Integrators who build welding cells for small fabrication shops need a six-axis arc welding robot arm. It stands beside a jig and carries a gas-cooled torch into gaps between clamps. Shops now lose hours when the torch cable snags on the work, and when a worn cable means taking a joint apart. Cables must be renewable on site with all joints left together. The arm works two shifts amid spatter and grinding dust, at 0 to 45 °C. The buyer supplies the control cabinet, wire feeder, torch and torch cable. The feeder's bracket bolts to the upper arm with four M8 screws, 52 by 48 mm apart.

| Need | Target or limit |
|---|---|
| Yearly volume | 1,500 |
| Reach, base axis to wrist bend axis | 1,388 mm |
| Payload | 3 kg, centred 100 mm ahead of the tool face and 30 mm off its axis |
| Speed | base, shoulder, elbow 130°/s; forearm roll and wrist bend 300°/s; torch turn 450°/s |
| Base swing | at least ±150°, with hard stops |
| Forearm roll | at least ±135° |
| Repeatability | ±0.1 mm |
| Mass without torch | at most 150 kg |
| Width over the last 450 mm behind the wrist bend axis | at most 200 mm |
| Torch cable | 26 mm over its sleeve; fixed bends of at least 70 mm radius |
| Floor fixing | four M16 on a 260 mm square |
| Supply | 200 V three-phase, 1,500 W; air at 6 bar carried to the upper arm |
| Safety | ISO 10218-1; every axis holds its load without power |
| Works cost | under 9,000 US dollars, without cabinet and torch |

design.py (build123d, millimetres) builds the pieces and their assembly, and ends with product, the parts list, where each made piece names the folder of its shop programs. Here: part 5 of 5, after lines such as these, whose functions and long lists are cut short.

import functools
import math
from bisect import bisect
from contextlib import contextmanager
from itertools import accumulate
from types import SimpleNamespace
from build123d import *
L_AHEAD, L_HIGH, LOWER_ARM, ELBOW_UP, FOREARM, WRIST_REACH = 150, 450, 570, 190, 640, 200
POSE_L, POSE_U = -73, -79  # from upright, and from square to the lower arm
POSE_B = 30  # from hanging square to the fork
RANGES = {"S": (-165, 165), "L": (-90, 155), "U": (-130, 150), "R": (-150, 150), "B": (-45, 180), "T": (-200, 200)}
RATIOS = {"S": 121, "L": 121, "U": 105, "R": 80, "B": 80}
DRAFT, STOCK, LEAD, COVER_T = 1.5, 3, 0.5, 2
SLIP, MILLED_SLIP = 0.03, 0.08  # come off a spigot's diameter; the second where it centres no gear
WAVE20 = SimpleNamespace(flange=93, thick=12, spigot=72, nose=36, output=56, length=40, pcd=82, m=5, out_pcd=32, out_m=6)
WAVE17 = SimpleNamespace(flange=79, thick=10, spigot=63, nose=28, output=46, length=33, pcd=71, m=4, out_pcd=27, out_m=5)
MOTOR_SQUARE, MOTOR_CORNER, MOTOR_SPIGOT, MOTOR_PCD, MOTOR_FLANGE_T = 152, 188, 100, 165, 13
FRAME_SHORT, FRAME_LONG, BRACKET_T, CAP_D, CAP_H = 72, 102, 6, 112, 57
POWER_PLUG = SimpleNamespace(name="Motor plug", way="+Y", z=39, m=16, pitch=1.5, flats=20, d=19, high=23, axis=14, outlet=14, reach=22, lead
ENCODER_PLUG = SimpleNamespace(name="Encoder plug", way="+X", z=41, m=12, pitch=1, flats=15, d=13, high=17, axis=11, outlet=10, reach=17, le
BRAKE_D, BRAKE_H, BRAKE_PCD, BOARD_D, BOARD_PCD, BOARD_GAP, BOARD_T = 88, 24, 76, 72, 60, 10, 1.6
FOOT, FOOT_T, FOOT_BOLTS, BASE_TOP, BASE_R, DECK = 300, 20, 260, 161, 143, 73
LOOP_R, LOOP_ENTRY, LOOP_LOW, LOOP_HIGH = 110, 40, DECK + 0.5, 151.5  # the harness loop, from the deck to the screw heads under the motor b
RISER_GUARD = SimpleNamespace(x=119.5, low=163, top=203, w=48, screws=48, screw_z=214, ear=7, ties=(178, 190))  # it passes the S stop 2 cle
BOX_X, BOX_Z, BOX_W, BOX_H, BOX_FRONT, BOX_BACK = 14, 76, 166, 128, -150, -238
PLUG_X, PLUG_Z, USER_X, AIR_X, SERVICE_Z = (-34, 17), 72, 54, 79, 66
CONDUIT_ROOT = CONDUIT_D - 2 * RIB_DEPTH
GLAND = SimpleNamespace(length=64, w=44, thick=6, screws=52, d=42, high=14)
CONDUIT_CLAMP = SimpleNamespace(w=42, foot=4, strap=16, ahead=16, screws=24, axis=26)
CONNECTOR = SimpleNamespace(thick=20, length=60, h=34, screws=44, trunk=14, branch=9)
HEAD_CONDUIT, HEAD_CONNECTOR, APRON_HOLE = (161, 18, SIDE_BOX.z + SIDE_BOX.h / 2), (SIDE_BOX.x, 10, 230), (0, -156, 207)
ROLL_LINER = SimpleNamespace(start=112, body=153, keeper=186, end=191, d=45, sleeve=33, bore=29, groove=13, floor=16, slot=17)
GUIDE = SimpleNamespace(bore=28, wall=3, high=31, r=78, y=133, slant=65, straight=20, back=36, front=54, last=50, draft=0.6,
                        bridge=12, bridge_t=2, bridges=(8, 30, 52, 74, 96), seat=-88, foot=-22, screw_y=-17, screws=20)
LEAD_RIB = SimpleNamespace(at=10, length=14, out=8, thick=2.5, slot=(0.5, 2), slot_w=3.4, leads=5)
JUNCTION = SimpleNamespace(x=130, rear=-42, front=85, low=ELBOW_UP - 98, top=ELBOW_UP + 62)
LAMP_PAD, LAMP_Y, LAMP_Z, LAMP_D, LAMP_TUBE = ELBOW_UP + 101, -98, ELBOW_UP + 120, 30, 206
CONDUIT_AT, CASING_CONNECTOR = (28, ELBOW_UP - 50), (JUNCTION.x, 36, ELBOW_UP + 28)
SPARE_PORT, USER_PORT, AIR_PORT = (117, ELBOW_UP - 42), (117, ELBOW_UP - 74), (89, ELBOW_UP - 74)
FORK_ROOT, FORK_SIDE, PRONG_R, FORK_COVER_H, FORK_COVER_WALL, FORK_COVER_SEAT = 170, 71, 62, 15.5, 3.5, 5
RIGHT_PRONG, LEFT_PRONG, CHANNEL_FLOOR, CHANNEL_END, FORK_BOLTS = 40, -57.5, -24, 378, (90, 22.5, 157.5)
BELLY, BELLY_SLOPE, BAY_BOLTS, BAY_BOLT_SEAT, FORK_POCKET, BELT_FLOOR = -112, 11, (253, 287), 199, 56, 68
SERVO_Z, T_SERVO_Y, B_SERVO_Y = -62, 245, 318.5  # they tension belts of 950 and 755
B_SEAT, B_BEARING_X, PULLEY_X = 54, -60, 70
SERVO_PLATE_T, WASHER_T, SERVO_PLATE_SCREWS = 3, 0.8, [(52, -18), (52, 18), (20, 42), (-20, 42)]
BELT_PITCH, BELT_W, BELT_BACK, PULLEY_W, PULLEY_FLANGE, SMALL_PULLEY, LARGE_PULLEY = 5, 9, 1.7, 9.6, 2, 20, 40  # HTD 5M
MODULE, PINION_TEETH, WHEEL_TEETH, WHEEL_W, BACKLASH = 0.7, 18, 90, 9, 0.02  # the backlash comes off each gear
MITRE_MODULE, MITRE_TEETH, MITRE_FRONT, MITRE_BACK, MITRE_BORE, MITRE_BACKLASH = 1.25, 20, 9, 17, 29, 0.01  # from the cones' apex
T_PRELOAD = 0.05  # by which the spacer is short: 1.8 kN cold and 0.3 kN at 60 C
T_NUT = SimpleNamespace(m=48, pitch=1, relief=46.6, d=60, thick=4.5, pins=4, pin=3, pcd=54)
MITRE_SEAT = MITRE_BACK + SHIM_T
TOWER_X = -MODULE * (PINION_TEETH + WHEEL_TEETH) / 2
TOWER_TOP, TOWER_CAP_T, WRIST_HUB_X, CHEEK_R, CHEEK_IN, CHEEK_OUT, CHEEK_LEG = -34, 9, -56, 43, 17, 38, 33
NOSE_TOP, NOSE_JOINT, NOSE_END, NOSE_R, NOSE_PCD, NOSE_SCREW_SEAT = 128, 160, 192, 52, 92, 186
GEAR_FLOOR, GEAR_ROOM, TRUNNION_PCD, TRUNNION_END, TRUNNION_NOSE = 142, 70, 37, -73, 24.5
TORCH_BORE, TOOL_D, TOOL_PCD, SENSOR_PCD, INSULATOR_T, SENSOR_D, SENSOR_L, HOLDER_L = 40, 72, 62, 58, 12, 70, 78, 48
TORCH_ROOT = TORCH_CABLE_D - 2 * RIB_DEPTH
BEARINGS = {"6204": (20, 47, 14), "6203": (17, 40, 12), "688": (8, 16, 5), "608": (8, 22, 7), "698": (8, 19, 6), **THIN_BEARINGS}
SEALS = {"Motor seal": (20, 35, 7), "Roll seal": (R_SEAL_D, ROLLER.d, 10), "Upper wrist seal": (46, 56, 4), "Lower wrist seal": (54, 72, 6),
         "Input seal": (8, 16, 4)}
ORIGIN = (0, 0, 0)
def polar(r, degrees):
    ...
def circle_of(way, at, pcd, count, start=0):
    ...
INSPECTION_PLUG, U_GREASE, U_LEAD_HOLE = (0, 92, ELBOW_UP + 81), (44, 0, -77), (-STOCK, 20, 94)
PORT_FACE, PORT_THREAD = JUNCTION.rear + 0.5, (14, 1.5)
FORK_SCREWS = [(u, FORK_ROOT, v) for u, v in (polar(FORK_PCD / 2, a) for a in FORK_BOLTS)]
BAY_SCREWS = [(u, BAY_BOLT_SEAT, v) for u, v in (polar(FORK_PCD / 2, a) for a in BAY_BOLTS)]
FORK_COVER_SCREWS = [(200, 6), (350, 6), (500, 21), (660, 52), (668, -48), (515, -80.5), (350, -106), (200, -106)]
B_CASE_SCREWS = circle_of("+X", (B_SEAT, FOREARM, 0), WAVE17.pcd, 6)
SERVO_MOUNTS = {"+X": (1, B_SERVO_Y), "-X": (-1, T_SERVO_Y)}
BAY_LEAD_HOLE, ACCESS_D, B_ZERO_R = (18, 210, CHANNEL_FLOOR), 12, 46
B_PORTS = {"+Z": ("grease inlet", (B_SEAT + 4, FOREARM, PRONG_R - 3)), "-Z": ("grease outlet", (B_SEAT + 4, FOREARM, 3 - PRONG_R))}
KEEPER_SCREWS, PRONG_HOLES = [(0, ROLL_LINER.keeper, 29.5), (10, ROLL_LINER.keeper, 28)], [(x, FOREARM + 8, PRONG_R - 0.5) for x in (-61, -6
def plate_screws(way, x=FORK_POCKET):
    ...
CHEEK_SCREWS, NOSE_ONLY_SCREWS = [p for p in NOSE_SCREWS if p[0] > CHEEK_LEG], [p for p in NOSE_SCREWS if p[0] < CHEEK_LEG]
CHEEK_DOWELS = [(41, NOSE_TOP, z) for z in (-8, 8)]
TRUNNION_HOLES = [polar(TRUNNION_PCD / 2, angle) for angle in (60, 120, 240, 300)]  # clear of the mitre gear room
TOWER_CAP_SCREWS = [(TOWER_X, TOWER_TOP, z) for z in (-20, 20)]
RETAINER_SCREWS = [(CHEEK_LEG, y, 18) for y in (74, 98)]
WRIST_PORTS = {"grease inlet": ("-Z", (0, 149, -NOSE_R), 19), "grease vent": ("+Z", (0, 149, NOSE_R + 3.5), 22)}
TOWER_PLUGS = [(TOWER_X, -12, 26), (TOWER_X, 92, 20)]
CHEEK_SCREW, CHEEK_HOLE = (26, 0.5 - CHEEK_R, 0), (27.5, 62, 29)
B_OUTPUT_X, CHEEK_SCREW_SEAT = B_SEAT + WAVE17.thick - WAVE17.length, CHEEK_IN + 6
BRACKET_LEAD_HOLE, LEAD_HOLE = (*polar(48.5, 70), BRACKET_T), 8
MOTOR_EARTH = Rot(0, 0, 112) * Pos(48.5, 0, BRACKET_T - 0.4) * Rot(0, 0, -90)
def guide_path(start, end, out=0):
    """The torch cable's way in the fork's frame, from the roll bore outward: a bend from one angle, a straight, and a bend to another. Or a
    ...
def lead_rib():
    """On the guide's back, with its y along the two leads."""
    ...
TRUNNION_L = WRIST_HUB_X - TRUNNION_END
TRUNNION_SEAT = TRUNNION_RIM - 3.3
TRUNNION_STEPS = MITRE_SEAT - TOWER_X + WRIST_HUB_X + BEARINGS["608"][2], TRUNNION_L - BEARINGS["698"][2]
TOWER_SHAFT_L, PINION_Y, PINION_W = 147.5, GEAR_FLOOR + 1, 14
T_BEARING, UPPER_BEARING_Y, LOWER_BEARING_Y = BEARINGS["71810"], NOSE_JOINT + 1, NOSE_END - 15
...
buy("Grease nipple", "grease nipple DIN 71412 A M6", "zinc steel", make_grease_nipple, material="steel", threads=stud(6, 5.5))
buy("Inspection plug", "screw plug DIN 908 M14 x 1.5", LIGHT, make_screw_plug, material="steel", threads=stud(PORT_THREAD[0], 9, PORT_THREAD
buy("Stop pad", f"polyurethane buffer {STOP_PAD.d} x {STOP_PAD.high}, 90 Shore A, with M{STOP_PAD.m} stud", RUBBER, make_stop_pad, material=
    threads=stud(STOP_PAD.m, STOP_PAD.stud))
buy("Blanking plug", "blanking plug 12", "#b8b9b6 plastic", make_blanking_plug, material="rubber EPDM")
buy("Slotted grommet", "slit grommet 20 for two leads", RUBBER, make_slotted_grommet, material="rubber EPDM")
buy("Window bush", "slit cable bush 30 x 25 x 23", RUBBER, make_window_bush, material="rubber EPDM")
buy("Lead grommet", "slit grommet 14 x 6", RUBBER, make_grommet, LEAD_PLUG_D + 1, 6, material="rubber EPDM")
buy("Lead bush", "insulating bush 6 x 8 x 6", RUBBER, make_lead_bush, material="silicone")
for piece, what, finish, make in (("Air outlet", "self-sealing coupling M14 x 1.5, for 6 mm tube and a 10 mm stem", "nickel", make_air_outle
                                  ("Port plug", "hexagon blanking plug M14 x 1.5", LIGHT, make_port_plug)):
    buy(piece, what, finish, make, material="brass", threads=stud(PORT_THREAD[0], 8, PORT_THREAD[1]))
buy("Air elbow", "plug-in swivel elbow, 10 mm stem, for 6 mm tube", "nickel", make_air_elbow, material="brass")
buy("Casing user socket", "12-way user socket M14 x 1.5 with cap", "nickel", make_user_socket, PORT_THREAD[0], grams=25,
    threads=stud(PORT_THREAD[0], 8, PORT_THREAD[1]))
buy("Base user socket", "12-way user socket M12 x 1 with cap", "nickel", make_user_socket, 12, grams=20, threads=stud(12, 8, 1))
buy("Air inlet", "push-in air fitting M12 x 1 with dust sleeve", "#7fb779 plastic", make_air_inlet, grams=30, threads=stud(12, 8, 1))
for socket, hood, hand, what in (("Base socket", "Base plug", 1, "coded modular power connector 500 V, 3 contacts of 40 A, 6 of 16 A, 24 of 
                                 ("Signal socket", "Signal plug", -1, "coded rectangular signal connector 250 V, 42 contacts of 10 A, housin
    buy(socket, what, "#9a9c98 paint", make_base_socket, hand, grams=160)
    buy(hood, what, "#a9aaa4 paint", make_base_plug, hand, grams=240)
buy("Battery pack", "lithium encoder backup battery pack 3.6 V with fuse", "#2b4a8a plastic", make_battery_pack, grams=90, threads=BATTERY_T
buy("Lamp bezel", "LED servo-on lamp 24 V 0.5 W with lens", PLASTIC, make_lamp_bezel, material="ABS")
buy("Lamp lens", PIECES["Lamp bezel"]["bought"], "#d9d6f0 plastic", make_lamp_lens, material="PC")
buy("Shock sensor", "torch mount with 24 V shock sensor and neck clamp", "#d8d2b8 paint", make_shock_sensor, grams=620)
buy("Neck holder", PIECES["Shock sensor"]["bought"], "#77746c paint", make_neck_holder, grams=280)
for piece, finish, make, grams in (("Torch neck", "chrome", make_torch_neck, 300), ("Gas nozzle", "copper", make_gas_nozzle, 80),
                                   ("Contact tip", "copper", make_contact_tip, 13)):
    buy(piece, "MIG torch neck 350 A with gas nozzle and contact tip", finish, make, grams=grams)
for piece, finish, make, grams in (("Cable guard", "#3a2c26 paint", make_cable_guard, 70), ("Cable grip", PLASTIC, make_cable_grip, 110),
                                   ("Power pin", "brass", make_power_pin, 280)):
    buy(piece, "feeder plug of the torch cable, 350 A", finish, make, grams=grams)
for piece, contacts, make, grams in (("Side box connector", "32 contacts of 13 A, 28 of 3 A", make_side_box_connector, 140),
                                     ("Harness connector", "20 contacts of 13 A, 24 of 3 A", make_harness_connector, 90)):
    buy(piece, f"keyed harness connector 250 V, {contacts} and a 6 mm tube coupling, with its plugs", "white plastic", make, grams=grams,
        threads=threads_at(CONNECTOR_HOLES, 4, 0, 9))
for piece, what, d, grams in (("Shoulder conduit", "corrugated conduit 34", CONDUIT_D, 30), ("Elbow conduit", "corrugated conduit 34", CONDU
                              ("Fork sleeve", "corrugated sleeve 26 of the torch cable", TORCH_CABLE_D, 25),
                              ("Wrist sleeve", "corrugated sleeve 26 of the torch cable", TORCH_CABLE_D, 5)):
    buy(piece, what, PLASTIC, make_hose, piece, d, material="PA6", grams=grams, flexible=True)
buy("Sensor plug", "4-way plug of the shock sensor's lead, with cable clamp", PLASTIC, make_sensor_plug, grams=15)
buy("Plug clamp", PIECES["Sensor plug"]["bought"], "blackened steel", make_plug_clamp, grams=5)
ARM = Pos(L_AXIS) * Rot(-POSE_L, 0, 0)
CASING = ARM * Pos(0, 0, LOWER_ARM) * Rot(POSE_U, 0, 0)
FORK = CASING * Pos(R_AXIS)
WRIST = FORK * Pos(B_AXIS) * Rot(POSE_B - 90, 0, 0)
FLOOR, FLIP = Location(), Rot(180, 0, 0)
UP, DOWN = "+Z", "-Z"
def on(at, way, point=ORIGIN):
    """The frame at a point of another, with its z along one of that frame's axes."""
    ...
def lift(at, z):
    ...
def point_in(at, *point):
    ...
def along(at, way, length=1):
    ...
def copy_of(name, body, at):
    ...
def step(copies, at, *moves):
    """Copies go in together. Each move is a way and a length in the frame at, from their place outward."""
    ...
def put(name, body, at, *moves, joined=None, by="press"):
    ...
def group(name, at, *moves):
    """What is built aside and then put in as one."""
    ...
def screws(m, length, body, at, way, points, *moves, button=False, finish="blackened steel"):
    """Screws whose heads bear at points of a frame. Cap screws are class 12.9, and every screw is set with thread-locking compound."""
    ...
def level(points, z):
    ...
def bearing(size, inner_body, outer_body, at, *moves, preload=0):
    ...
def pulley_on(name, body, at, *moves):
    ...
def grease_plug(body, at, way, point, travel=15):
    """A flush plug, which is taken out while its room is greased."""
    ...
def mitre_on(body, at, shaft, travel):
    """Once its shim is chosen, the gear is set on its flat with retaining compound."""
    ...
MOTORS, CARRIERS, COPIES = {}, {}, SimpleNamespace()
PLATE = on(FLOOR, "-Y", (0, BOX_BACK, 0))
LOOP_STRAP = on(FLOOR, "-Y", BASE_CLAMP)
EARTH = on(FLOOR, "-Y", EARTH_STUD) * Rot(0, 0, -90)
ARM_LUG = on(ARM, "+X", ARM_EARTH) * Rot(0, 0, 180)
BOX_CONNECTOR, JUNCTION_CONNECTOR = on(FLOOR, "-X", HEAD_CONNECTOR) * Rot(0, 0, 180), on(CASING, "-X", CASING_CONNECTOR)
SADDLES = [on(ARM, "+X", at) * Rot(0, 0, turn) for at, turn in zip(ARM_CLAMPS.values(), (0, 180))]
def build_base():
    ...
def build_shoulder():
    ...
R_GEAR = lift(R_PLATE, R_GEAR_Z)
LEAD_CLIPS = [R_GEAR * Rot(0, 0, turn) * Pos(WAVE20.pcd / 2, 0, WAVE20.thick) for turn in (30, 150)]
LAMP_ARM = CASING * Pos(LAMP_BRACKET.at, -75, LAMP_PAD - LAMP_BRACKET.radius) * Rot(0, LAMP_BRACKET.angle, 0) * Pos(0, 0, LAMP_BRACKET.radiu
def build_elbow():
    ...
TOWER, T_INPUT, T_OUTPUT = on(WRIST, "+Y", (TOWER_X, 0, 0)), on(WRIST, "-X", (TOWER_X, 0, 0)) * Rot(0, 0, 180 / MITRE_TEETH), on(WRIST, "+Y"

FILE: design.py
B_GEAR = on(FORK, "-X", (B_SEAT + WAVE17.thick, FOREARM, 0))
SENSOR = lift(T_OUTPUT, WRIST_REACH + INSULATOR_T)
NECK = lift(SENSOR, SENSOR_L + HOLDER_L)


def build_wrist():
    """The joint faces of the tower cap, the nose, the trunnion and both strain wave units get liquid sealant, which keeps the grease in."""
    fork = put("Fork", "fork", FORK, ("+Y", 40))
    for at in FORK_SCREWS:
        screws(6, 20, "fork", FORK, "+Y", [at], ("+Y", 22), (UP, 90))
    screws(6, 50, "fork", FORK, "+Y", BAY_SCREWS, ("+Y", 240), (DOWN, 100))
    for x, _, z in BAY_SCREWS:
        put("Blanking plug", "fork", on(FORK, "+Y", (x, CHANNEL_END, z)), (UP, 10), ("+Y", 100), joined=fork)
    put("Slotted grommet", "fork", FORK * Pos(BAY_LEAD_HOLE), (UP, 120), joined=fork)
    put("Roll liner", "fork", on(FORK, "+Y"), (UP, 90))
    put("Liner keeper", "fork", on(FORK, "-Y", (0, ROLL_LINER.keeper + COVER_T, 0)), ("+Y", 8), (DOWN, 30))
    screws(3, 8, "fork", FORK * Pos(0, COVER_T, 0), "+Y", KEEPER_SCREWS, button=True)
    parts = [copy_of("B circular spline", "fork", B_GEAR), copy_of("B flexspline", "wrist", on(WRIST, "-X", (B_SEAT + WAVE17.thick, 0, 0))),
             copy_of("B wave generator", "B input", B_GEAR)]
    for z, body in zip(B_INPUT_SEATS, ("fork", "wrist")):
        parts += [copy_of("B input bearing inner", "B input", lift(B_GEAR, z)), copy_of("B input bearing outer", body, lift(B_GEAR, z))]
    _, CARRIERS["B"], COPIES.generator, *_ = step(parts, B_GEAR, (DOWN, 60))
    screws(WAVE17.m, 16, "fork", FORK * Pos(WAVE17.thick, 0, 0), "+X", B_CASE_SCREWS)
    for way, (_, at) in B_PORTS.items():
        grease_plug("fork", FORK, way, at)
    with group("cheek", WRIST, ("-X", 12), ("+Y", 220)):
        cheek = put("Cheek", "wrist", WRIST)
        for at in CHEEK_DOWELS:
            put("Dowel", "wrist", lift(on(WRIST, "+Y", at), -7), (UP, 15), joined=cheek)
        screws(4, 8, "wrist", WRIST, "-Y", [CHEEK_SCREW], button=True)
    screws(WAVE17.out_m, 16, "wrist", WRIST, "-X", circle_of("-X", (CHEEK_SCREW_SEAT, 0, 0), WAVE17.out_pcd, 6), ("-X", 140))
    with group("wrist", WRIST, ("+Y", 240)):
        body = put("Wrist body", "wrist", WRIST)
        with group("tower shaft", TOWER, (UP, 170)):
            shaft = put("Tower shaft", "T tower", lift(TOWER, MITRE_FRONT + 0.5))
            lower = bearing("688", "T tower", "wrist", lift(TOWER, GEAR_FLOOR - BEARINGS["688"][2]), (UP, 30))
            COPIES.pinion = put("T pinion", "T tower", lift(TOWER, PINION_Y), (UP, 25), joined=shaft)
        upper = bearing("688", "T tower", "wrist", lift(TOWER, MITRE_SEAT), (DOWN, 80))
        COPIES.tower_gear = mitre_on("T tower", TOWER, shaft, 80)
        put("Tower cap", "wrist", cap := on(WRIST, "-Y", (TOWER_X, TOWER_TOP, 0)), (UP, 15))
        screws(4, 12, "wrist", cap, UP, [(0, z, 4.5) for _, _, z in TOWER_CAP_SCREWS])
        put("Upper wrist seal", "wrist", lift(T_OUTPUT, GEAR_FLOOR) * FLIP, (DOWN, 40), joined=body)
        put("Grease nipple", "wrist", lift(cap, TOWER_CAP_T), (UP, 20))
        for way, at, *_ in (*WRIST_PORTS.values(), *((UP, at) for at in TOWER_PLUGS)):
            grease_plug("wrist", WRIST, way, at)
        with group("nose", T_OUTPUT, (UP, 50)):
            nose = put("Nose", "wrist", T_OUTPUT)
            outer = bearing("71810", "tool", "wrist", lift(T_OUTPUT, LOWER_BEARING_Y), (UP, 25))
            put("Lower wrist seal", "wrist", lift(T_OUTPUT, NOSE_END - SEALS["Lower wrist seal"][2]), (UP, 15), joined=nose)
            hollow = put("Hollow shaft", "tool", T_OUTPUT, (UP, 70))
            put("Bearing spacer", "tool", lift(T_OUTPUT, LOWER_BEARING_Y - SPACER_L), (DOWN, 55))
            inner = bearing("71810", "tool", "wrist", lift(T_OUTPUT, UPPER_BEARING_Y), (DOWN, 45), preload=T_PRELOAD)
            COPIES.wheel = put("T wheel", "tool", lift(T_OUTPUT, WHEEL_Y) * Rot(0, 0, 180 / WHEEL_TEETH), (DOWN, 40), joined=hollow)
            put("Bearing nut", "tool", lift(T_OUTPUT, WHEEL_Y - T_NUT.thick), (DOWN, 25))
        screws(4, 35, "wrist", WRIST, "+Y", [(x, NOSE_SCREW_SEAT, z) for x, _, z in NOSE_ONLY_SCREWS], ("+Y", 60))
    screws(4, 70, "wrist", WRIST, "+Y", [(x, NOSE_SCREW_SEAT, z) for x, _, z in CHEEK_SCREWS], ("+Y", 90))
    hub = on(WRIST, "-X", (WRIST_HUB_X, 0, 0))
    with group("trunnion", hub, (UP, 60)):
        trunnion = put("Trunnion", "wrist", hub)
        main = bearing("6809", "wrist", "fork", on(WRIST, "-X", (B_BEARING_X, 0, 0)), (DOWN, 25))
        put("Input seal", "wrist", lift(hub, (sum(TRUNNION_STEPS) - SEALS["Input seal"][2]) / 2), (UP, 20), joined=trunnion)
        first = bearing("608", "T input", "wrist", lift(T_INPUT, MITRE_SEAT), (DOWN, 20))
        second = bearing("698", "T input", "wrist", lift(hub, TRUNNION_STEPS[1]), (UP, 15))
        spindle = put("Input shaft", "T input", lift(T_INPUT, MITRE_FRONT + 0.5), (UP, 45))
        COPIES.input_gear = mitre_on("T input", T_INPUT, spindle, 30)
    screws(3, 16, "wrist", hub, UP, [(*p, TRUNNION_SEAT) for p in TRUNNION_HOLES])
    put("Shim", "T input", lift(hub, TRUNNION_L), (UP, 15))
    JOINS.extend([rings[0], seat, "glue"] for rings, seat in ((lower, shaft), (upper, shaft), (first, spindle), (second, spindle)))  # retaining compound
    for rings, *seats in ((outer, hollow, nose), (inner, hollow, nose), (main, trunnion)):
        JOINS.extend([ring_, seat, "press"] for ring_, seat in zip(rings, seats))
    driven = {"B": pulley_on("Small pulley", "B input", on(FORK, "+X", (PULLEY_X, FOREARM, 0)), (UP, 20)),
              "T": pulley_on("Large pulley", "T input", lift(T_INPUT, PULLEY_X + TOWER_X), (UP, 20))}
    for axis, way, cover in (("B", "+X", "Right cover"), ("T", "-X", "Left cover")):
        hand, y = SERVO_MOUNTS[way]
        plate = on(FORK * Pos(0, y, SERVO_Z) * Rot(0, 0, 90 - 90 * hand), "+X", (FORK_POCKET, 0, 0))
        servo = plate * FLIP
        with group(f"{axis} drive", plate, (UP, 150)):
            MOTORS[axis] = SimpleNamespace(at=servo, by=step([copy_of(f"{axis} servo", "fork", servo),
                                                              copy_of(f"{axis} servo rotor", f"{axis} rotor", servo)], servo))
            put("Servo plate", "fork", plate, (UP, 35))
            screws(5, 8, "fork", plate, UP, level(SERVO_HOLES, SERVO_PLATE_T), (UP, 35), button=True)
            driver = pulley_on("Small pulley", f"{axis} rotor", lift(servo, FORK_POCKET - PULLEY_X - PULLEY_W), (DOWN, 20))
        # Washers bridge the slots, so that the screws' heads don't sink into the plate.
        step([copy_of("Washer M4", "fork", on(FORK, way, p)) for p in plate_screws(way, FORK_POCKET + SERVO_PLATE_T)], FORK, (way, 40))
        screws(4, 12, "fork", FORK, way, plate_screws(way, FORK_POCKET + SERVO_PLATE_T + WASHER_T), (way, 40))
        run = Plane((hand * (PULLEY_X + PULLEY_W / 2) - BELT_W / 2, y, SERVO_Z), x_dir=(0, FOREARM - y, -SERVO_Z), z_dir=(1, 0, 0))
        MOTORS[axis].belt = {"between": [driver, driven[axis]], "belt": copy_of(f"{axis} belt", "fork", FORK * run.location)}
        # The endless belt is slipped over both pulleys with the motor slid forward, and then tensioned
        ORDER[-1].append({"put": [MOTORS[axis].belt["belt"]], "in_place": "wound"})
        put(cover, "fork", FORK * Pos(hand * FORK_SIDE, 0, 0), (way, 30))
        screws(4, 12, "fork", FORK, way, [(hand * (FORK_SIDE + FORK_COVER_SEAT), *p) for p in FORK_COVER_SCREWS], (way, 35))


FEEDER_END = CASING * Plane((-120, -58, 166), z_dir=(-33, -77, -54)).location
SENSOR_PLUG = on(FLOOR, DOWN, (-123, -468, 362))
HOSE_LINKS = {"Shoulder conduit": ("arm", ARM), "Elbow conduit": ("casing", CASING), "Fork sleeve": ("fork", FORK), "Wrist sleeve": ("wrist", WRIST)}

def build_torch():
    put("Cable retainer", "wrist", WRIST * Plane((CHEEK_LEG, 0, 0), x_dir=(0, 0, 1), z_dir=(1, 0, 0)).location, (UP, 1), ("+X", 90))
    screws(4, 10, "wrist", WRIST * Pos(RETAINER.thick, 0, 0), "+X", RETAINER_SCREWS, ("+X", 70), button=True)
    put("Cable liner", "tool", T_OUTPUT, (UP, 90))
    with group("insulator", flange := lift(T_OUTPUT, WRIST_REACH), (UP, 15)):
        insulator = put("Insulator", "tool", flange)
        for at, way in (((*TOOL_PIN, -6.5), DOWN), ((*SENSOR_PIN, INSULATOR_T - 7), UP)):  # each ends 4 or more short of the other side's metal
            put("Dowel", "tool", flange * Pos(at), (way, 15), joined=insulator)
    screws(4, 12, "tool", flange, UP, circle_of(UP, (0, 0, 6), TOOL_PCD, 4))
    holder = step([copy_of("Shock sensor", "tool", SENSOR), copy_of("Neck holder", "tool", lift(SENSOR, SENSOR_L))], SENSOR, (UP, 15))[1]
    screws(4, 16, "tool", SENSOR, UP, circle_of(UP, (0, 0, SENSOR_SCREW_SEAT), SENSOR_PCD, 4, 45), (UP, 170))
    neck = step([copy_of("Torch neck", "tool", NECK), copy_of("Gas nozzle", "tool", NECK * NECK_END),
                 copy_of("Contact tip", "tool", lift(NECK * NECK_END, 34))], NECK, (UP, 70))[0]
    JOINS.append([neck, holder, "clamp"])
    step([copy_of(name, "feeder plug", lift(FEEDER_END, z)) for name, z in (("Cable guard", 0), ("Cable grip", GUARD_L), ("Power pin", GUARD_L + GRIP_L))],
         FEEDER_END, (UP, 80))
    step([copy_of(name, "sensor plug", SENSOR_PLUG) for name in ("Sensor plug", "Plug clamp")], SENSOR_PLUG, ("-X", 150))


def build_hoses():
    for name, (body, at) in HOSE_LINKS.items():
        ORDER[-1].append({"put": [copy_of(name, body, at)], "in_place": "threaded"})
    JOINS.extend([["Shoulder conduit-1", "Conduit clamp-1", "clamp"], ["Elbow conduit-1", "Casing gland-1", "clamp"]])


build_base()
build_shoulder()
build_elbow()
build_wrist()
build_torch()
build_hoses()


def copies(name):
    part = MAKERS[name]()
    return [(at, part) for at in PLACES[name]]


def hinge(name, parent, child, at, way, pose=0):
    limits = {"range": [v - pose for v in RANGES[name]]} if name in RANGES else {}
    return {"name": name, "type": "hinge", "on": parent, "moves": child, "at": point_in(at, *ORIGIN), "axis": along(at, way), **limits}


# Rated and peak torque at the joint in N m, and degrees a second.
DRIVES = {"S": (230, 650, 150), "L": (464, 1000, 160), "U": (165, 410, 170), "R": (18, 53, 340), "B": (18, 43, 340), "T": (5, 10, 520)}


CABLES, TUBE, EARTH_CORE = [], "#3d6fb5 plastic", "#7fa82e plastic"


def run(body, at, *points):
    return [(body, Vector(point_in(at, *p))) for p in points]


def traced(body, at, path, steps):
    """A run along a curve, which is a function of 0 to 1; each point has its heading."""
    spot = lambda u: Vector(point_in(at, *path(min(max(u, 0), 1))))
    return [(body, spot(k / steps), (spot(k / steps + 0.005) - spot(k / steps - 0.005)).normalized()) for k in range(steps + 1)]


def cable(d, *runs, finish=RUBBER):
    """A cable through runs of points; at each that has no heading it follows the arc through its neighbours."""
    stations = [station for part in runs for station in part]
    chords = [b[1] - a[1] for a, b in zip(stations, stations[1:])]
    inner = [(a * (b.length / a.length) + b * (a.length / b.length)).normalized() for a, b in zip(chords, chords[1:])] or [chords[0].normalized()]
    ends = [c.normalized() * (2 * c.normalized().dot(t)) - t for c, t in ((chords[0], inner[0]), (chords[-1], inner[-1]))]
    ways = [ends[0], *inner[:len(stations) - 2], ends[1]]
    ways = [s[2] * math.copysign(1, s[2].dot(way)) if len(s) > 2 else way for s, way in zip(stations, ways)]
    CABLES.append({"d": d, "finish": finish, "through": [[body, [round(v, 2) for v in p], [round(v, 3) for v in way]]
                                                         for (body, p, *_), way in zip(stations, ways)]})


def mouth(body, at, point, way):
    """Where a lead leaves a plug, fitting or tie that looks along a way."""
    return [(body, Vector(point_in(at, *point)), Vector(along(at, way)))]


def motor_plug(axis, plug, body):
    return mouth(body, MOTORS[axis].plugs[plug.name], (plug.reach, 0, plug.axis), "+X")


def servo_plug(axis, body):
    return mouth(body, MOTORS[axis].at, (0, -10, SERVOS[axis][1] + 6.5), "-Y")


def hose(name):
    return traced(*HOSE_LINKS[name], hose_path(name).position_at, 12)


def box_plug(name):
    return mouth("head", BOX_CONNECTOR, (*BOX_PLUGS[name][:2], CONNECTOR.thick + CONNECTOR.branch), UP)


def lay_base():
    rear, gland = BOX_BACK + 11, BOX_BACK - PLATE_T - PLUG_H
    for x in PLUG_X:  # to the controller
        cable(22, run("base", FLOOR, (x, gland, PLUG_Z), (x + 2, gland - 50, PLUG_Z - 9), (x + 25, gland - 150, 25), (x + 70, gland - 240, 11)))
    # Power trunk, signal trunk, user cable and air tube make a rolling loop round the S reducer: from the strap in the window out along the deck,
    # and back under the head to the ties behind the riser guard. Its bend runs from 57 to 223 degrees as S goes through its range.
    # Each has its diameter, its place out and up in the bundle, its place behind the guard, its start, and its ways to the strap and to its plug.
    lines = {"power": (10, 0, 5, (114, 8), (PLUG_X[0], rear, PLUG_Z), [(-16, -203, 75), (-3, -193, 76), (10, -177, 78)], [(119, 8, 213), (126, 8, 221)]),
             "signal": (8, 0, 14, (115.5, -1), (PLUG_X[1], rear, PLUG_Z), [(16, -185, 84)], [(117, -2, 211), (125, -4, 225)]),
             "user": (6, -3, 20.5, (110.5, -8), (USER_X, BOX_BACK + 4, SERVICE_Z), [(34, -200, 75), (19, -183, 91)], [(113, -8, 212), (120, -12, 230)]),
             "tube": (6, 3, 20.5, (116.5, -8), (AIR_X, BOX_BACK + 4, SERVICE_Z), [(67, -204, 70), (30, -184, 89)], [(119, -11, 209), (130, -16, 219)])}
    entered = math.degrees(math.acos((BOX_X + LOOP_ENTRY) / (LOOP_R + LOOP_ENTRY)))  # where the bend from the window meets the loop
    curl = Vector(*polar(LOOP_R + LOOP_ENTRY, -entered))
    for name, (d, out, up, (x, y), start, entry, leaving) in lines.items():
        r, low, high = LOOP_R + out, LOOP_LOW + up, LOOP_HIGH - up
        half, turn = (high - low) / 2, 140
        foot = math.degrees(math.atan2(y, x) + math.acos(r / math.hypot(x, y)))  # where it leaves the loop, in a quarter bend upward
        a, b = Vector(*polar(r, foot), high), Vector(x, y, high)
        strap = traced("base", LOOP_STRAP, lambda u: (out, STRAP.floor + up, STRAP.wide * (1 - u)), 1)
        inward = traced("base", FLOOR, lambda u: curl + Vector(*polar(LOOP_ENTRY - out, 180 - u * entered), low + 1.3 * (1 - u)), 2)
        lower = traced("base", FLOOR, lambda u: (*polar(r, u * (turn + entered) - entered), low), 6)
        rolling = traced("base", FLOOR, lambda u: (*polar(r, turn + math.degrees(polar(half, 180 * u)[1] / r)), low + half - polar(half, 180 * u)[0]), 8)
        upper = traced("head", FLOOR, lambda u: (*polar(r, turn + u * (foot - turn)), high), 3)
        elbow = traced("head", FLOOR, lambda u: a + (b - a) * polar(1, 90 * u)[1] + Vector(0, 0, (b - a).length * (1 - polar(1, 90 * u)[0])), 4)
        tied = mouth("head", FLOOR, (x, y, RISER_GUARD.ties[1] + 6), UP)
        cable(d, run("base", FLOOR, start, *entry), strap, inward, lower[1:-1], rolling, upper[1:-1], elbow, tied, run("head", FLOOR, *leaving), box_plug(name),
              finish=TUBE if name == "tube" else RUBBER)
    cable(4, run("base", FLOOR, (PLUG_X[0] - 4, rear, PLUG_Z - 22), (PLUG_X[0] - 5, rear + 14, PLUG_Z - 20)), run("base", EARTH, (8.5, 0, 24), (8, 0, 9)),
          finish=EARTH_CORE)
    cable(3, run("base", FLOOR, (BATTERY_AT[0] - 20, rear + 25, BATTERY_AT[1]), (PLUG_X[1] + 12, rear + 16, BATTERY_AT[1] - 2),
                 (PLUG_X[1] + 5, rear, PLUG_Z + 26)))


def lay_shoulder():
    leads = (("S encoder", ENCODER_PLUG, [(128, 33, 244), (104, 66, 251), (86, 106, 266), (52, 123, 300), (38, 103, 320), (44, 57, 326), (63, 16, 327),
                                          (66, -38, 329), (32, -87, 308), (-2, -91, 300)]),
             ("S power", POWER_PLUG, [(109, 37, 227), (96, 69, 238), (82, 98, 250), (51, 120, 284), (42, 88, 320), (50, 70, 329), (65, 48, 339), (78, 17, 347)]),
             ("L encoder", ENCODER_PLUG, [(119, 51, 244), (107, 78, 247), (89, 109, 253), (45, 135, 264), (-1, 143, 277), (-37, 141, 303), (-57, 138, 334),
                                          (-68, 136, 357), (-99, 147, 369)]),
             ("L power", POWER_PLUG, [(114, 52, 223), (102, 77, 229), (79, 105, 239), (41, 126, 254), (5, 136, 275), (-26, 138, 301), (-54, 133, 335),
                                      (-71, 126, 359), (-101, 108, 372), (-122, 93, 384), (-138, 80, 410)]))
    for name, plug, way in leads:
        cable(plug.lead, box_plug(name), run("head", FLOOR, *way), motor_plug(name[0], plug, "head"))
    # All that goes on is one loom. A corrugated conduit, gripped at both ends, makes its loop at L and another its loop at U; in the arm it lies bare.
    head_gland, casing_gland = Pos(HEAD_CONDUIT), on(CASING, "-X", (JUNCTION.x, *CONDUIT_AT))
    shoulder, elbow = (run("arm", at, *((0, CONDUIT_CLAMP.ahead + v * CONDUIT_CLAMP.strap / 2, CONDUIT_CLAMP.axis) for v in (-1, 1))) for at in SADDLES)
    cable(18, run("head", BOX_CONNECTOR, BOX_BLOCK.trunk), run("head", head_gland, (7, 0, -11), ORIGIN))
    cable(CONDUIT_ROOT, run("head", head_gland, ORIGIN, (0, 0, GLAND.high)), run("head", FLOOR, (165, 25, 328), (181, 56, 355), (199, 97, 356)),
          hose("Shoulder conduit"), shoulder[1:], finish=PLASTIC)
    cable(18, shoulder[1:], run("arm", ARM, (175, 0, 135), (174, 0, 260), (173, 0, 400)), elbow[1:])
    cable(CONDUIT_ROOT, elbow[::-1], run("arm", ARM, (178, -3, 504), (190, -13, 543), (207, -13, 582)), hose("Elbow conduit"),
          run("casing", casing_gland, (0, 0, GLAND.high)), finish=PLASTIC)
    cable(18, run("casing", casing_gland, (0, 0, GLAND.high)), run("casing", CASING, (109, 29, 149), (106, 32, 163), (113, 34, 179)),
          run("casing", JUNCTION_CONNECTOR, TRUNK))
    cable(4, mouth("arm", ARM_LUG, (8, 0, 14), UP), run("arm", ARM, (176, -20, 5), (184, -33, 37), (177, -31, 85), (175, -19, 118), (175, -10, 150)),
          finish=EARTH_CORE)


def lay_elbow():
    upper, lower = ([mouth("casing", JUNCTION_CONNECTOR, plug, UP) for plug in row] for row in BRANCHES)
    hole = lambda y: [(U_LEAD_HOLE[0] + x, U_LEAD_HOLE[1] + y, U_LEAD_HOLE[2]) for x in (8, -2)]
    cable(ENCODER_PLUG.lead, lower[1], run("casing", CASING, (74, 22, 172), (73, 22, 146), (56, 18, 113), (30, 16, 98), *hole(-3), (-40, 14, 95), (-89, 4, 82),
                                           (-94, 2, 78)), motor_plug("U", ENCODER_PLUG, "casing"))
    cable(POWER_PLUG.lead, lower[2], run("casing", CASING, (74, 42, 167), (77, 40, 150), (57, 27, 111), (30, 23, 100), *hole(3), (-45, 32, 93), (-93, 54, 81),
                                         (-122, 68, 55)), motor_plug("U", POWER_PLUG, "casing"))
    cable(6, upper[2], run("casing", CASING, (76, 37, 203), (77, 33, 188), (87, 6, 147), (62, 4, 104), (40, -18, 85), (32, -40, 99), (29, -53, 128),
                           (22, -80, 143), (8, -120, 148), (1, -137, 162)), servo_plug("R", "casing"))
    # The wrist's two leads are clipped behind the crank, and pass its bar's path on the back of the cable guide, in the gap that the bar never enters.
    # A slack bow in the crank lets them wind 150 degrees each way round the liner's sleeve, from which they run into its groove.
    wrist = (("T", upper[0], [(69, 0, 25), (63, -7, 12), (57, -11, -3)], [(-62, -8, -8), (-69, -3, -3), (-73, 13, 3)],
              [(-38, 39, 7), (-14, 39, 5), (10, 42, 4), (27, 60, 4), (27, 82, 4), (21, 100, 4)],
              [(20, 207, -5), (21.5, 211.5, CHANNEL_FLOOR), (24, 208, -37), (50, 197, -54), (71, 189, -37), (77, 203, -14), (72, 226, -12)]),
             ("B", lower[0], [(66, 7, 10), (59, 3, 0), (52, 0, -12)], [(-61, -2, -11), (-67, 2, -8), (-71, 16, -5)],
              [(-38, 39, -7), (-14, 39, -5), (10, 42, -4), (27, 60, -4), (27, 82, -4), (21, 100, -4)],
              [(16, 207, -14), (15, 209, CHANNEL_FLOOR), (16, 208, -42), (39, 202, -62), (62, 208, -70), (74, 234, -79), (66, 264, -84), (46, 280, -85),
               (7, 286, -80), (-18, 280, -50), (-29, 292, -35), (-39, 310, -36)]))
    for (axis, plug, to_clips, to_guide, bow, bay), high, hand in zip(wrist, LEAD_CLIP.leads, (1, -1)):
        first, second = (run("casing", at, (LEAD_CLIP.out, -5, high), (LEAD_CLIP.out, 5, high)) for at in LEAD_CLIPS)
        under = run("casing", R_GEAR, *((*polar(WAVE20.pcd / 2 + LEAD_CLIP.out, angle), WAVE20.thick + high) for angle in (70, 110)))
        clip = traced("casing", FORK * lead_rib(), lambda u: (LEAD_RIB.leads, 8 * u - 4, hand * (LEAD_RIB.thick / 2 + 3)), 1)
        sleeve = run("casing", FORK, (ROLL_LINER.sleeve / 2 + 3.5, ROLL_LINER.start + 10, hand * 3.1))
        groove = traced("fork", FORK, lambda u: (ROLL_LINER.floor + 3, ROLL_LINER.end - 26 * (1 - u), hand * 3.1), 1)
        cable(6, plug, run("casing", FORK, *to_clips), first, under, second, run("casing", FORK, *to_guide), clip, run("casing", FORK, *bow), sleeve, groove,
              run("fork", FORK, *bay), servo_plug(axis, "fork"))
    ties = run("casing", LAMP_ARM, *((u + v, 0, -3) for u in LAMP_BRACKET.ties[::-1] for v in (2, -2)))
    cable(6, upper[1], run("casing", CASING, (76, 26, 206), (77, 19, 192), (88, -3, 185), (95, -13, 192), (112, -18, 210), (JUNCTION.x - 2, *LAMP_ENTRY),
                           (JUNCTION.x + 4, *LAMP_ENTRY), (153, -24, 219), (157, -45, 238), (152, -57, 249), (141, -71, 265)), ties,
          run("casing", CASING, (68, -78, 284), (63, -85, 283), (62, -89, 284), (LAMP_LEAD_X, LAMP_Y, LAMP_Z - 17), (LAMP_LEAD_X, LAMP_Y, LAMP_Z - 10)))
    for hand, y in ((hand, LAMP_Y + core) for hand in (1, -1) for core in (0.8, -0.8)):  # inside the tube, two cores to the lamp at each end
        cable(1.5, run("casing", CASING, (LAMP_LEAD_X, y, LAMP_Z - 10), (LAMP_LEAD_X + hand * 3, y, LAMP_Z - 3), (LAMP_LEAD_X + hand * 10, y, LAMP_Z),
                       (LAMP_LEAD_X + hand * 20, y, LAMP_Z), (hand * (LAMP_TUBE / 2 - 10), y, LAMP_Z)))
    user, air = (mouth("casing", CASING, (x, PORT_FACE + deep, z), "+Y") for (x, z), deep in ((USER_PORT, 11), (AIR_PORT, 8)))
    cable(6, upper[3], run("casing", CASING, (76, 61, 203), (80, 63, 182), (93, 59, 157), (103, 41, 129), (112, 16, 117), (116, -2, 115)), user)
    cable(6, lower[3], run("casing", CASING, (74, 53, 164), (77, 51, 150), (86, 41, 134), (91, 19, 121), (91, 0, 117)), air, finish=TUBE)


def lay_motors():
    """Inside the caps: windings, earth, brake and encoder."""
    for axis, body in (("S", "head"), ("L", "head"), ("U", "casing")):
        at, high, (x, y, _) = MOTORS[axis].back, POWER_PLUG.z, BRACKET_LEAD_HOLE
        cable(3, run(body, at, (3, 51, high - 1), (8, 45, 32), (15, 46, 18), (x, y, 2), (x, y, -13 if axis == "L" else -18)))
        cable(2, run(body, at, (-3, 51, high - 1), (-7, 46, 33), (-11, 47, 23)), mouth(body, lift(at, -BRACKET_T) * MOTOR_EARTH, (7, 0, 14), UP),
              finish=EARTH_CORE)
        cable(2, run(body, at, (0, 51, high - 3), (-2, 44, 31), (-6, 40, BRAKE_H)))
        cable(3, run(body, at, (51, 0, ENCODER_PLUG.z), (42, 0, ENCODER_PLUG.z - 6), (34, 0, BRAKE_H + BOARD_GAP - 2)))


def lay_torch():
    """The torch cable runs through its guide, the R bore and the fork to the torch; the shock sensor's lead leaves it at the feeder end."""
    first, _, last = guide_path(GUIDE.back, GUIDE.last)
    guard = (FORK.inverse() * FEEDER_END * Pos(0, 0, z) for z in (-14, -34))
    hanging = Edge.make_bezier(*(at.position for at in guard), last @ 1 + (last % 1) * 20, last @ 1)
    cable(TORCH_ROOT, *(mouth("feeder plug", FEEDER_END, (0, 0, z), DOWN) for z in (GUARD_L + GRIP_L - 6, -14)),
          traced("casing", FORK, hanging.position_at, 4)[1:-1], *(traced("casing", FORK, bend.position_at, 2)[::-1] for bend in (last, first)),
          mouth("fork", FORK, (1.5, GUIDE.y, 0), "+Y"), hose("Fork sleeve"), hose("Wrist sleeve")[::4],
          run("tool", WRIST, (0, WRIST_REACH, 0), (0, WRIST_REACH + INSULATOR_T + 50, 0)))
    cable(6, run("casing", FLOOR, (-106, -452, 776), (-119, -465, 750), (-130, -472, 699), (-121, -470, 593), (-119, -468, 470)),
          run("sensor plug", SENSOR_PLUG, (0, 0, -15), ORIGIN), finish="#55575a plastic")


lay_base()
lay_shoulder()
lay_elbow()
lay_motors()
lay_torch()

if __name__ == "__main__":
    assembly = Compound(children=[
        *[at * part for at, part in copies("Base")],  # Base
        *[at * part for at, part in copies("Stop finger")],  # Stop finger
        *[at * part for at, part in copies("Head")],  # Head
        *[at * part for at, part in copies("Motor base")],  # Motor base
        *[at * part for at, part in copies("Motor flange")],  # Motor flange
        *[at * part for at, part in copies("Short motor shaft")],  # Short motor shaft
        *[at * part for at, part in copies("Short motor frame")],  # Short motor frame
        *[at * part for at, part in copies("End bracket")],  # End bracket
        *[at * part for at, part in copies("Magnet holder")],  # Magnet holder
        *[at * part for at, part in copies("Encoder board")],  # Encoder board
        *[at * part for at, part in copies("Motor cap")],  # Motor cap
        *[at * part for at, part in copies("Waist band")],  # Waist band
        *[at * part for at, part in copies("Riser guard")],  # Riser guard
        *[at * part for at, part in copies("Connector box")],  # Connector box
        *[at * part for at, part in copies("Rating plate")],  # Rating plate
        *[at * part for at, part in copies("Connector plate")],  # Connector plate
        *[at * part for at, part in copies("Long motor shaft")],  # Long motor shaft
        *[at * part for at, part in copies("Long motor frame")],  # Long motor frame
        *[at * part for at, part in copies("Side box cover")],  # Side box cover
        *[at * part for at, part in copies("Lower arm")],  # Lower arm
        *[at * part for at, part in copies("Casing")],  # Casing
        *[at * part for at, part in copies("Junction cover")],  # Junction cover
        *[at * part for at, part in copies("Roll motor plate")],  # Roll motor plate
        *[at * part for at, part in copies("Clamp ring")],  # Clamp ring
        *[at * part for at, part in copies("Roll crank")],  # Roll crank
        *[at * part for at, part in copies("Flex plate")],  # Flex plate
        *[at * part for at, part in copies("Roll flange")],  # Roll flange
        *[at * part for at, part in copies("Cable guide")],  # Cable guide
        *[at * part for at, part in copies("Lead tie")],  # Lead tie
        *[at * part for at, part in copies("Roll liner")],  # Roll liner
        *[at * part for at, part in copies("Dome")],  # Dome
        *[at * part for at, part in copies("Hood cover")],  # Hood cover
        *[at * part for at, part in copies("Lamp tube")],  # Lamp tube
        *[at * part for at, part in copies("Lamp bracket")],  # Lamp bracket
        *[at * part for at, part in copies("Fork")],  # Fork
        *[at * part for at, part in copies("Liner keeper")],  # Liner keeper
        *[at * part for at, part in copies("Cheek")],  # Cheek
        *[at * part for at, part in copies("Wrist body")],  # Wrist body
        *[at * part for at, part in copies("Tower shaft")],  # Tower shaft
        *[at * part for at, part in copies("T pinion")],  # T pinion
        *[at * part for at, part in copies("Tower cap")],  # Tower cap
        *[at * part for at, part in copies("Nose")],  # Nose
        *[at * part for at, part in copies("Hollow shaft")],  # Hollow shaft
        *[at * part for at, part in copies("T wheel")],  # T wheel
        *[at * part for at, part in copies("Bearing spacer")],  # Bearing spacer
        *[at * part for at, part in copies("Bearing nut")],  # Bearing nut

        *[at * part for at, part in copies("Trunnion")],  # Trunnion
        *[at * part for at, part in copies("Input shaft")],  # Input shaft
        *[at * part for at, part in copies("Small pulley")],  # Small pulley
        *[at * part for at, part in copies("Large pulley")],  # Large pulley
        *[at * part for at, part in copies("Servo plate")],  # Servo plate
        *[at * part for at, part in copies("Right cover")],  # Right cover
        *[at * part for at, part in copies("Left cover")],  # Left cover
        *[at * part for at, part in copies("Cable retainer")],  # Cable retainer
        *[at * part for at, part in copies("Cable liner")],  # Cable liner
        *[at * part for at, part in copies("Insulator")],  # Insulator
        *[at * part for at, part in copies("Harness clamp")],  # Harness clamp
        *[at * part for at, part in copies("Loom tie")],  # Loom tie
        *[at * part for at, part in copies("Motor pin")],  # Motor pin
        *[at * part for at, part in copies("RV-40E case")],  # RV-40E case
        *[at * part for at, part in copies("RV-40E carrier")],  # RV-40E carrier
        *[at * part for at, part in copies("RV-40E O-ring")],  # RV-40E O-ring
        *[at * part for at, part in copies("Relief valve")],  # Relief valve
        *[at * part for at, part in copies("Bearing 6204 inner")],  # Bearing 6204 inner
        *[at * part for at, part in copies("Bearing 6204 outer")],  # Bearing 6204 outer
        *[at * part for at, part in copies("Short rotor")],  # Short rotor
        *[at * part for at, part in copies("Motor seal")],  # Motor seal
        *[at * part for at, part in copies("Short stator")],  # Short stator
        *[at * part for at, part in copies("Lead bush")],  # Lead bush
        *[at * part for at, part in copies("Bearing 6203 inner")],  # Bearing 6203 inner
        *[at * part for at, part in copies("Bearing 6203 outer")],  # Bearing 6203 outer
        *[at * part for at, part in copies("Spring washer")],  # Spring washer
        *[at * part for at, part in copies("Brake key")],  # Brake key
        *[at * part for at, part in copies("Motor earth lug")],  # Motor earth lug
        *[at * part for at, part in copies("Brake")],  # Brake
        *[at * part for at, part in copies("Brake disc")],  # Brake disc
        *[at * part for at, part in copies("Encoder magnet")],  # Encoder magnet
        *[at * part for at, part in copies("Board spacer")],  # Board spacer
        *[at * part for at, part in copies("Motor plug")],  # Motor plug
        *[at * part for at, part in copies("Encoder plug")],  # Encoder plug
        *[at * part for at, part in copies("Key")],  # Key
        *[at * part for at, part in copies("Motor O-ring")],  # Motor O-ring
        *[at * part for at, part in copies("RV-40E output O-ring")],  # RV-40E output O-ring
        *[at * part for at, part in copies("RV-20E output O-ring")],  # RV-20E output O-ring
        *[at * part for at, part in copies("RV-40E input gear")],  # RV-40E input gear
        *[at * part for at, part in copies("Earth lug")],  # Earth lug
        *[at * part for at, part in copies("Battery pack")],  # Battery pack
        *[at * part for at, part in copies("Base socket")],  # Base socket
        *[at * part for at, part in copies("Base plug")],  # Base plug
        *[at * part for at, part in copies("Signal socket")],  # Signal socket
        *[at * part for at, part in copies("Signal plug")],  # Signal plug
        *[at * part for at, part in copies("Base user socket")],  # Base user socket
        *[at * part for at, part in copies("Lock nut")],  # Lock nut
        *[at * part for at, part in copies("Air inlet")],  # Air inlet
        *[at * part for at, part in copies("Long rotor")],  # Long rotor
        *[at * part for at, part in copies("Long stator")],  # Long stator
        *[at * part for at, part in copies("Eye bolt")],  # Eye bolt
        *[at * part for at, part in copies("Grease nipple")],  # Grease nipple
        *[at * part for at, part in copies("Set screw M6x6")],  # Set screw M6x6
        *[at * part for at, part in copies("Stop pad")],  # Stop pad
        *[at * part for at, part in copies("Head gland")],  # Head gland
        *[at * part for at, part in copies("Side box connector")],  # Side box connector
        *[at * part for at, part in copies("Harness connector")],  # Harness connector
        *[at * part for at, part in copies("Washer M12")],  # Washer M12
        *[at * part for at, part in copies("Conduit clamp")],  # Conduit clamp
        *[at * part for at, part in copies("RV-20E case")],  # RV-20E case
        *[at * part for at, part in copies("RV-20E carrier")],  # RV-20E carrier
        *[at * part for at, part in copies("RV-20E O-ring")],  # RV-20E O-ring
        *[at * part for at, part in copies("Slotted grommet")],  # Slotted grommet
        *[at * part for at, part in copies("RV-20E input gear")],  # RV-20E input gear
        *[at * part for at, part in copies("Air outlet")],  # Air outlet
        *[at * part for at, part in copies("Casing user socket")],  # Casing user socket
        *[at * part for at, part in copies("Air elbow")],  # Air elbow
        *[at * part for at, part in copies("Port plug")],  # Port plug
        *[at * part for at, part in copies("Window bush")],  # Window bush
        *[at * part for at, part in copies("Lead grommet")],  # Lead grommet
        *[at * part for at, part in copies("Casing gland")],  # Casing gland
        *[at * part for at, part in copies("Washer M10")],  # Washer M10
        *[at * part for at, part in copies("R servo")],  # R servo
        *[at * part for at, part in copies("R servo rotor")],  # R servo rotor
        *[at * part for at, part in copies("R wave generator")],  # R wave generator
        *[at * part for at, part in copies("Set screw M3x6")],  # Set screw M3x6
        *[at * part for at, part in copies("R circular spline")],  # R circular spline
        *[at * part for at, part in copies("R flexspline")],  # R flexspline
        *[at * part for at, part in copies("Lead clip")],  # Lead clip
        *[at * part for at, part in copies("Roll bearing outer")],  # Roll bearing outer
        *[at * part for at, part in copies("Roll bearing inner")],  # Roll bearing inner
        *[at * part for at, part in copies("Roll seal")],  # Roll seal
        *[at * part for at, part in copies("Inspection plug")],  # Inspection plug
        *[at * part for at, part in copies("Lamp bezel")],  # Lamp bezel
        *[at * part for at, part in copies("Lamp lens")],  # Lamp lens
        *[at * part for at, part in copies("Cable tie")],  # Cable tie
        *[at * part for at, part in copies("Blanking plug")],  # Blanking plug
        *[at * part for at, part in copies("B circular spline")],  # B circular spline
        *[at * part for at, part in copies("B flexspline")],  # B flexspline
        *[at * part for at, part in copies("B wave generator")],  # B wave generator
        *[at * part for at, part in copies("B input bearing inner")],  # B input bearing inner
        *[at * part for at, part in copies("B input bearing outer")],  # B input bearing outer
        *[at * part for at, part in copies("Dowel")],  # Dowel
        *[at * part for at, part in copies("Bearing 688 inner")],  # Bearing 688 inner
        *[at * part for at, part in copies("Bearing 688 outer")],  # Bearing 688 outer
        *[at * part for at, part in copies("Shim")],  # Shim
        *[at * part for at, part in copies("Mitre gear")],  # Mitre gear
        *[at * part for at, part in copies("Washer M4")],  # Washer M4
        *[at * part for at, part in copies("Upper wrist seal")],  # Upper wrist seal
        *[at * part for at, part in copies("Bearing 71810 inner")],  # Bearing 71810 inner
        *[at * part for at, part in copies("Bearing 71810 outer")],  # Bearing 71810 outer
        *[at * part for at, part in copies("Lower wrist seal")],  # Lower wrist seal
        *[at * part for at, part in copies("Bearing 6809 inner")],  # Bearing 6809 inner
        *[at * part for at, part in copies("Bearing 6809 outer")],  # Bearing 6809 outer
        *[at * part for at, part in copies("Input seal")],  # Input seal
        *[at * part for at, part in copies("Bearing 608 inner")],  # Bearing 608 inner
        *[at * part for at, part in copies("Bearing 608 outer")],  # Bearing 608 outer
        *[at * part for at, part in copies("Bearing 698 inner")],  # Bearing 698 inner
        *[at * part for at, part in copies("Bearing 698 outer")],  # Bearing 698 outer
        *[at * part for at, part in copies("Set screw M4x8")],  # Set screw M4x8
        *[at * part for at, part in copies("B servo")],  # B servo
        *[at * part for at, part in copies("B servo rotor")],  # B servo rotor
        *[at * part for at, part in copies("B belt")],  # B belt
        *[at * part for at, part in copies("T servo")],  # T servo
        *[at * part for at, part in copies("T servo rotor")],  # T servo rotor
        *[at * part for at, part in copies("T belt")],  # T belt
        *[at * part for at, part in copies("Shock sensor")],  # Shock sensor
        *[at * part for at, part in copies("Neck holder")],  # Neck holder
        *[at * part for at, part in copies("Torch neck")],  # Torch neck
        *[at * part for at, part in copies("Gas nozzle")],  # Gas nozzle
        *[at * part for at, part in copies("Contact tip")],  # Contact tip
        *[at * part for at, part in copies("Cable guard")],  # Cable guard
        *[at * part for at, part in copies("Cable grip")],  # Cable grip
        *[at * part for at, part in copies("Power pin")],  # Power pin
        *[at * part for at, part in copies("Sensor plug")],  # Sensor plug
        *[at * part for at, part in copies("Plug clamp")],  # Plug clamp
        *[at * part for at, part in copies("Shoulder conduit")],  # Shoulder conduit
        *[at * part for at, part in copies("Elbow conduit")],  # Elbow conduit
        *[at * part for at, part in copies("Fork sleeve")],  # Fork sleeve
        *[at * part for at, part in copies("Wrist sleeve")],  # Wrist sleeve
        *[at * part for at, part in copies("Screw M6x30")],  # Screw M6x30
        *[at * part for at, part in copies("Screw M4x10")],  # Screw M4x10
        *[at * part for at, part in copies("Screw M8x40")],  # Screw M8x40
        *[at * part for at, part in copies("Screw M5x90")],  # Screw M5x90
        *[at * part for at, part in copies("Screw M4x8")],  # Screw M4x8
        *[at * part for at, part in copies("Screw M4x30")],  # Screw M4x30
        *[at * part for at, part in copies("Screw M3x16")],  # Screw M3x16
        *[at * part for at, part in copies("Screw M8x30")],  # Screw M8x30
        *[at * part for at, part in copies("Button screw M4x8")],  # Button screw M4x8
        *[at * part for at, part in copies("Screw M12x50")],  # Screw M12x50
        *[at * part for at, part in copies("Button screw M3x6")],  # Button screw M3x6
        *[at * part for at, part in copies("Screw M6x20")],  # Screw M6x20
        *[at * part for at, part in copies("Button screw M5x10")],  # Button screw M5x10
        *[at * part for at, part in copies("Button screw M3x10")],  # Button screw M3x10
        *[at * part for at, part in copies("Screw M4x12")],  # Screw M4x12
        *[at * part for at, part in copies("Screw M5x120")],  # Screw M5x120
        *[at * part for at, part in copies("Screw M4x16")],  # Screw M4x16
        *[at * part for at, part in copies("Button screw M4x10")],  # Button screw M4x10
        *[at * part for at, part in copies("Button screw M5x16")],  # Button screw M5x16
        *[at * part for at, part in copies("Screw M6x45")],  # Screw M6x45
        *[at * part for at, part in copies("Screw M10x40")],  # Screw M10x40
        *[at * part for at, part in copies("Screw M5x14")],  # Screw M5x14
        *[at * part for at, part in copies("Screw M5x25")],  # Screw M5x25
        *[at * part for at, part in copies("Screw M5x10")],  # Screw M5x10
        *[at * part for at, part in copies("Screw M6x16")],  # Screw M6x16
        *[at * part for at, part in copies("Screw M5x20")],  # Screw M5x20
        *[at * part for at, part in copies("Screw M5x40")],  # Screw M5x40
        *[at * part for at, part in copies("Screw M5x12")],  # Screw M5x12
        *[at * part for at, part in copies("Screw M6x50")],  # Screw M6x50
        *[at * part for at, part in copies("Button screw M3x8")],  # Button screw M3x8
        *[at * part for at, part in copies("Screw M5x16")],  # Screw M5x16
        *[at * part for at, part in copies("Screw M4x35")],  # Screw M4x35
        *[at * part for at, part in copies("Screw M4x70")],  # Screw M4x70
        *[at * part for at, part in copies("Button screw M5x8")],  # Button screw M5x8
    ])

    product = {
        "name": "Six-axis arc welding robot",
        "yearly": 1500,
        "pieces": PIECES,
        "bodies": BODIES,
        "joins": JOINS,
        "joints": [
            hinge("S", "base", "head", FLOOR, UP),
            hinge("L", "head", "arm", ARM, "-X", POSE_L),
            hinge("U", "arm", "casing", CASING, "+X", POSE_U),
            hinge("R", "casing", "fork", FORK, "+Y"),
            {**hinge("B", "fork", "wrist", WRIST, "+X", POSE_B), "after": {"U": -POSE_U}},
            hinge("T", "wrist", "tool", WRIST, "+Y"),
            *[hinge(f"{axis} rotor", body, f"{axis} rotor", MOTORS[axis].at, UP)
              for axis, body in zip("SLURBT", ("head", "head", "casing", "casing", "fork", "fork"))],
            hinge("B input", "fork", "B input", B_GEAR, UP),
            hinge("T tower", "wrist", "T tower", TOWER, UP),
            hinge("T input", "wrist", "T input", T_INPUT, UP),
            # The two plugs dangle on the free ends of the torch cable and the sensor's lead, which bend all along
            *[{**hinge(plug, "casing", plug, at, UP), "type": "ball", "slack": True}
              for plug, at in (("feeder plug", lift(FEEDER_END, -14)), ("sensor plug", lift(SENSOR_PLUG, -15)))],
        ],
        "couples": [
            *[{"follows": f"{axis} rotor", "drive": axis, "ratio": hand * RATIOS[axis], "between": [MOTORS[axis].gear, CARRIERS[axis]], "unit": True}
              for axis, hand in zip("SLUR", (-1, 1, 1, 1))],
            {"follows": "B input", "drive": "B", "ratio": RATIOS["B"], "between": [COPIES.generator, CARRIERS["B"]], "unit": True},
            {"follows": "B rotor", "drive": "B input", **MOTORS["B"].belt},
            {"follows": "T tower", "drive": "T", "ratio": -WHEEL_TEETH / PINION_TEETH, "between": [COPIES.pinion, COPIES.wheel]},
            {"follows": "T input", "drive": "T tower", "ratio": -1, "between": [COPIES.input_gear, COPIES.tower_gear]},
            {"follows": "T rotor", "drive": "T input", **MOTORS["T"].belt},
        ],
        "drives": [{"joint": axis, "by": MOTORS[axis].by, "rated": rated, "peak": peak, "speed": speed, "brake": True, **({"with": "B"} if axis == "T" else {})}
                   for axis, (rated, peak, speed) in DRIVES.items()],
        "tools": [{"on": "Hollow shaft-1", "at": point_in(T_OUTPUT, 0, 0, WRIST_REACH), "payload_kg": 3}],
        # Supply, all from the controller's cabinet through the two base connectors; its stop button opens the contactor of the 200 V rail and drops the brakes.
        # 200 V three-phase from six servo amplifiers, 1.5 kVA in all: S and U 3.8 A (11 peak), L 8.6 A (17 peak), R, B and T 0.9 A (2.8 peak),
        #   by the power trunk in 1.25 and 0.5 mm2 cores. In the base connector L has the contacts of 40 A, S and U those of 16 A, the rest those of 10 A;
        #   in the side box each phase of L has two of 13 A; the large motors' plugs carry 20 A.
        #   An earth core goes to a screw of its own in the connector box, one to the lower arm, and one through each motor's plug: in the large motors
        #   to a screw on the end bracket. Each motor earths the link that it is screwed to. The breaker and the fuses of all three rails are in the cabinet.
        # 24 V 3 A: six brakes, each on a line and a relay of its own with one common return, and the servo-on lamp, by the power trunk. With the drives off,
        #   the cabinet's release unit opens one chosen brake while its button is held, and the others stay shut.
        #   The shock sensor's switch goes by its own lead to a safety input.
        # 5 V 1.5 A: six absolute encoders, each with an RS-485 pair to its amplifier, by the signal trunk; the 3.6 V pack in the connector box keeps their counts
        #   by one more core. A lost count is set again with the zeroing pins and key.
        # Contacts in use. Base: power 18 phases + 7 brake + 2 lamp = 27 of 33, and earth; signal 12 + 2 = 14 of 42.
        #   Side box: power 27 + 3 more for L + earth = 31 of 32; signal 14 + battery = 15 of 16; user 12 of 12.
        #   Junction box, for U, R, B and T: power 12 + 5 + 2 + earth = 20 of 20; signal 8 + 3 and user 12 = 23 of 24.
        # Air to 6 bar: one tube from the base's inlet to the elbow on the casing; the port above the user socket is spare, and shut.
        # Welding current to 350 A, wire and shielding gas: the torch cable, from the wire feeder, which has its own gas hose.
        "cables": CABLES,
        "order": ORDER[0],
        "show": [
            {"move": {"S": -40, "L": 75, "U": 70, "B": -20}, "seconds": 1.6},
            {"move": {"S": -25, "L": 112, "U": 104, "R": 25, "B": -10, "T": -110}, "seconds": 1},
            {"move": {"S": 25, "L": 112, "U": 104, "R": -25, "B": -10, "T": 110}, "seconds": 2.4, "steady": True},
            {"move": {"S": 0, "L": 60, "U": 70, "R": 0, "B": 40, "T": 0}, "seconds": 1.2},
        ],
        "tolerances": {"Motor flange": {"features": [{"at": [(MOTOR_SPIGOT - SLIP) / 2, 0, -2], "size": "js7"}]}},  # the spigot is drawn in the middle of its g7
        "stands": False,
        "mounted": ["Base-1"],  # by four M16 screws, which belong to the floor plate
        "spec": {"grams": 134000, "volts": 200, "watts": 1500, "mates": [["Base-1", f"holes {FOOT_BOLTS}"]],
                 "flows": [{"of": "air", "bar": 6, "bore": 4, "in": point_in(PLATE, AIR_X, SERVICE_Z, 20),
                            "out": point_in(CASING, AIR_PORT[0], PORT_FACE - ELBOW_STEM.seat - 10, AIR_PORT[1] + 24)}]},
    }
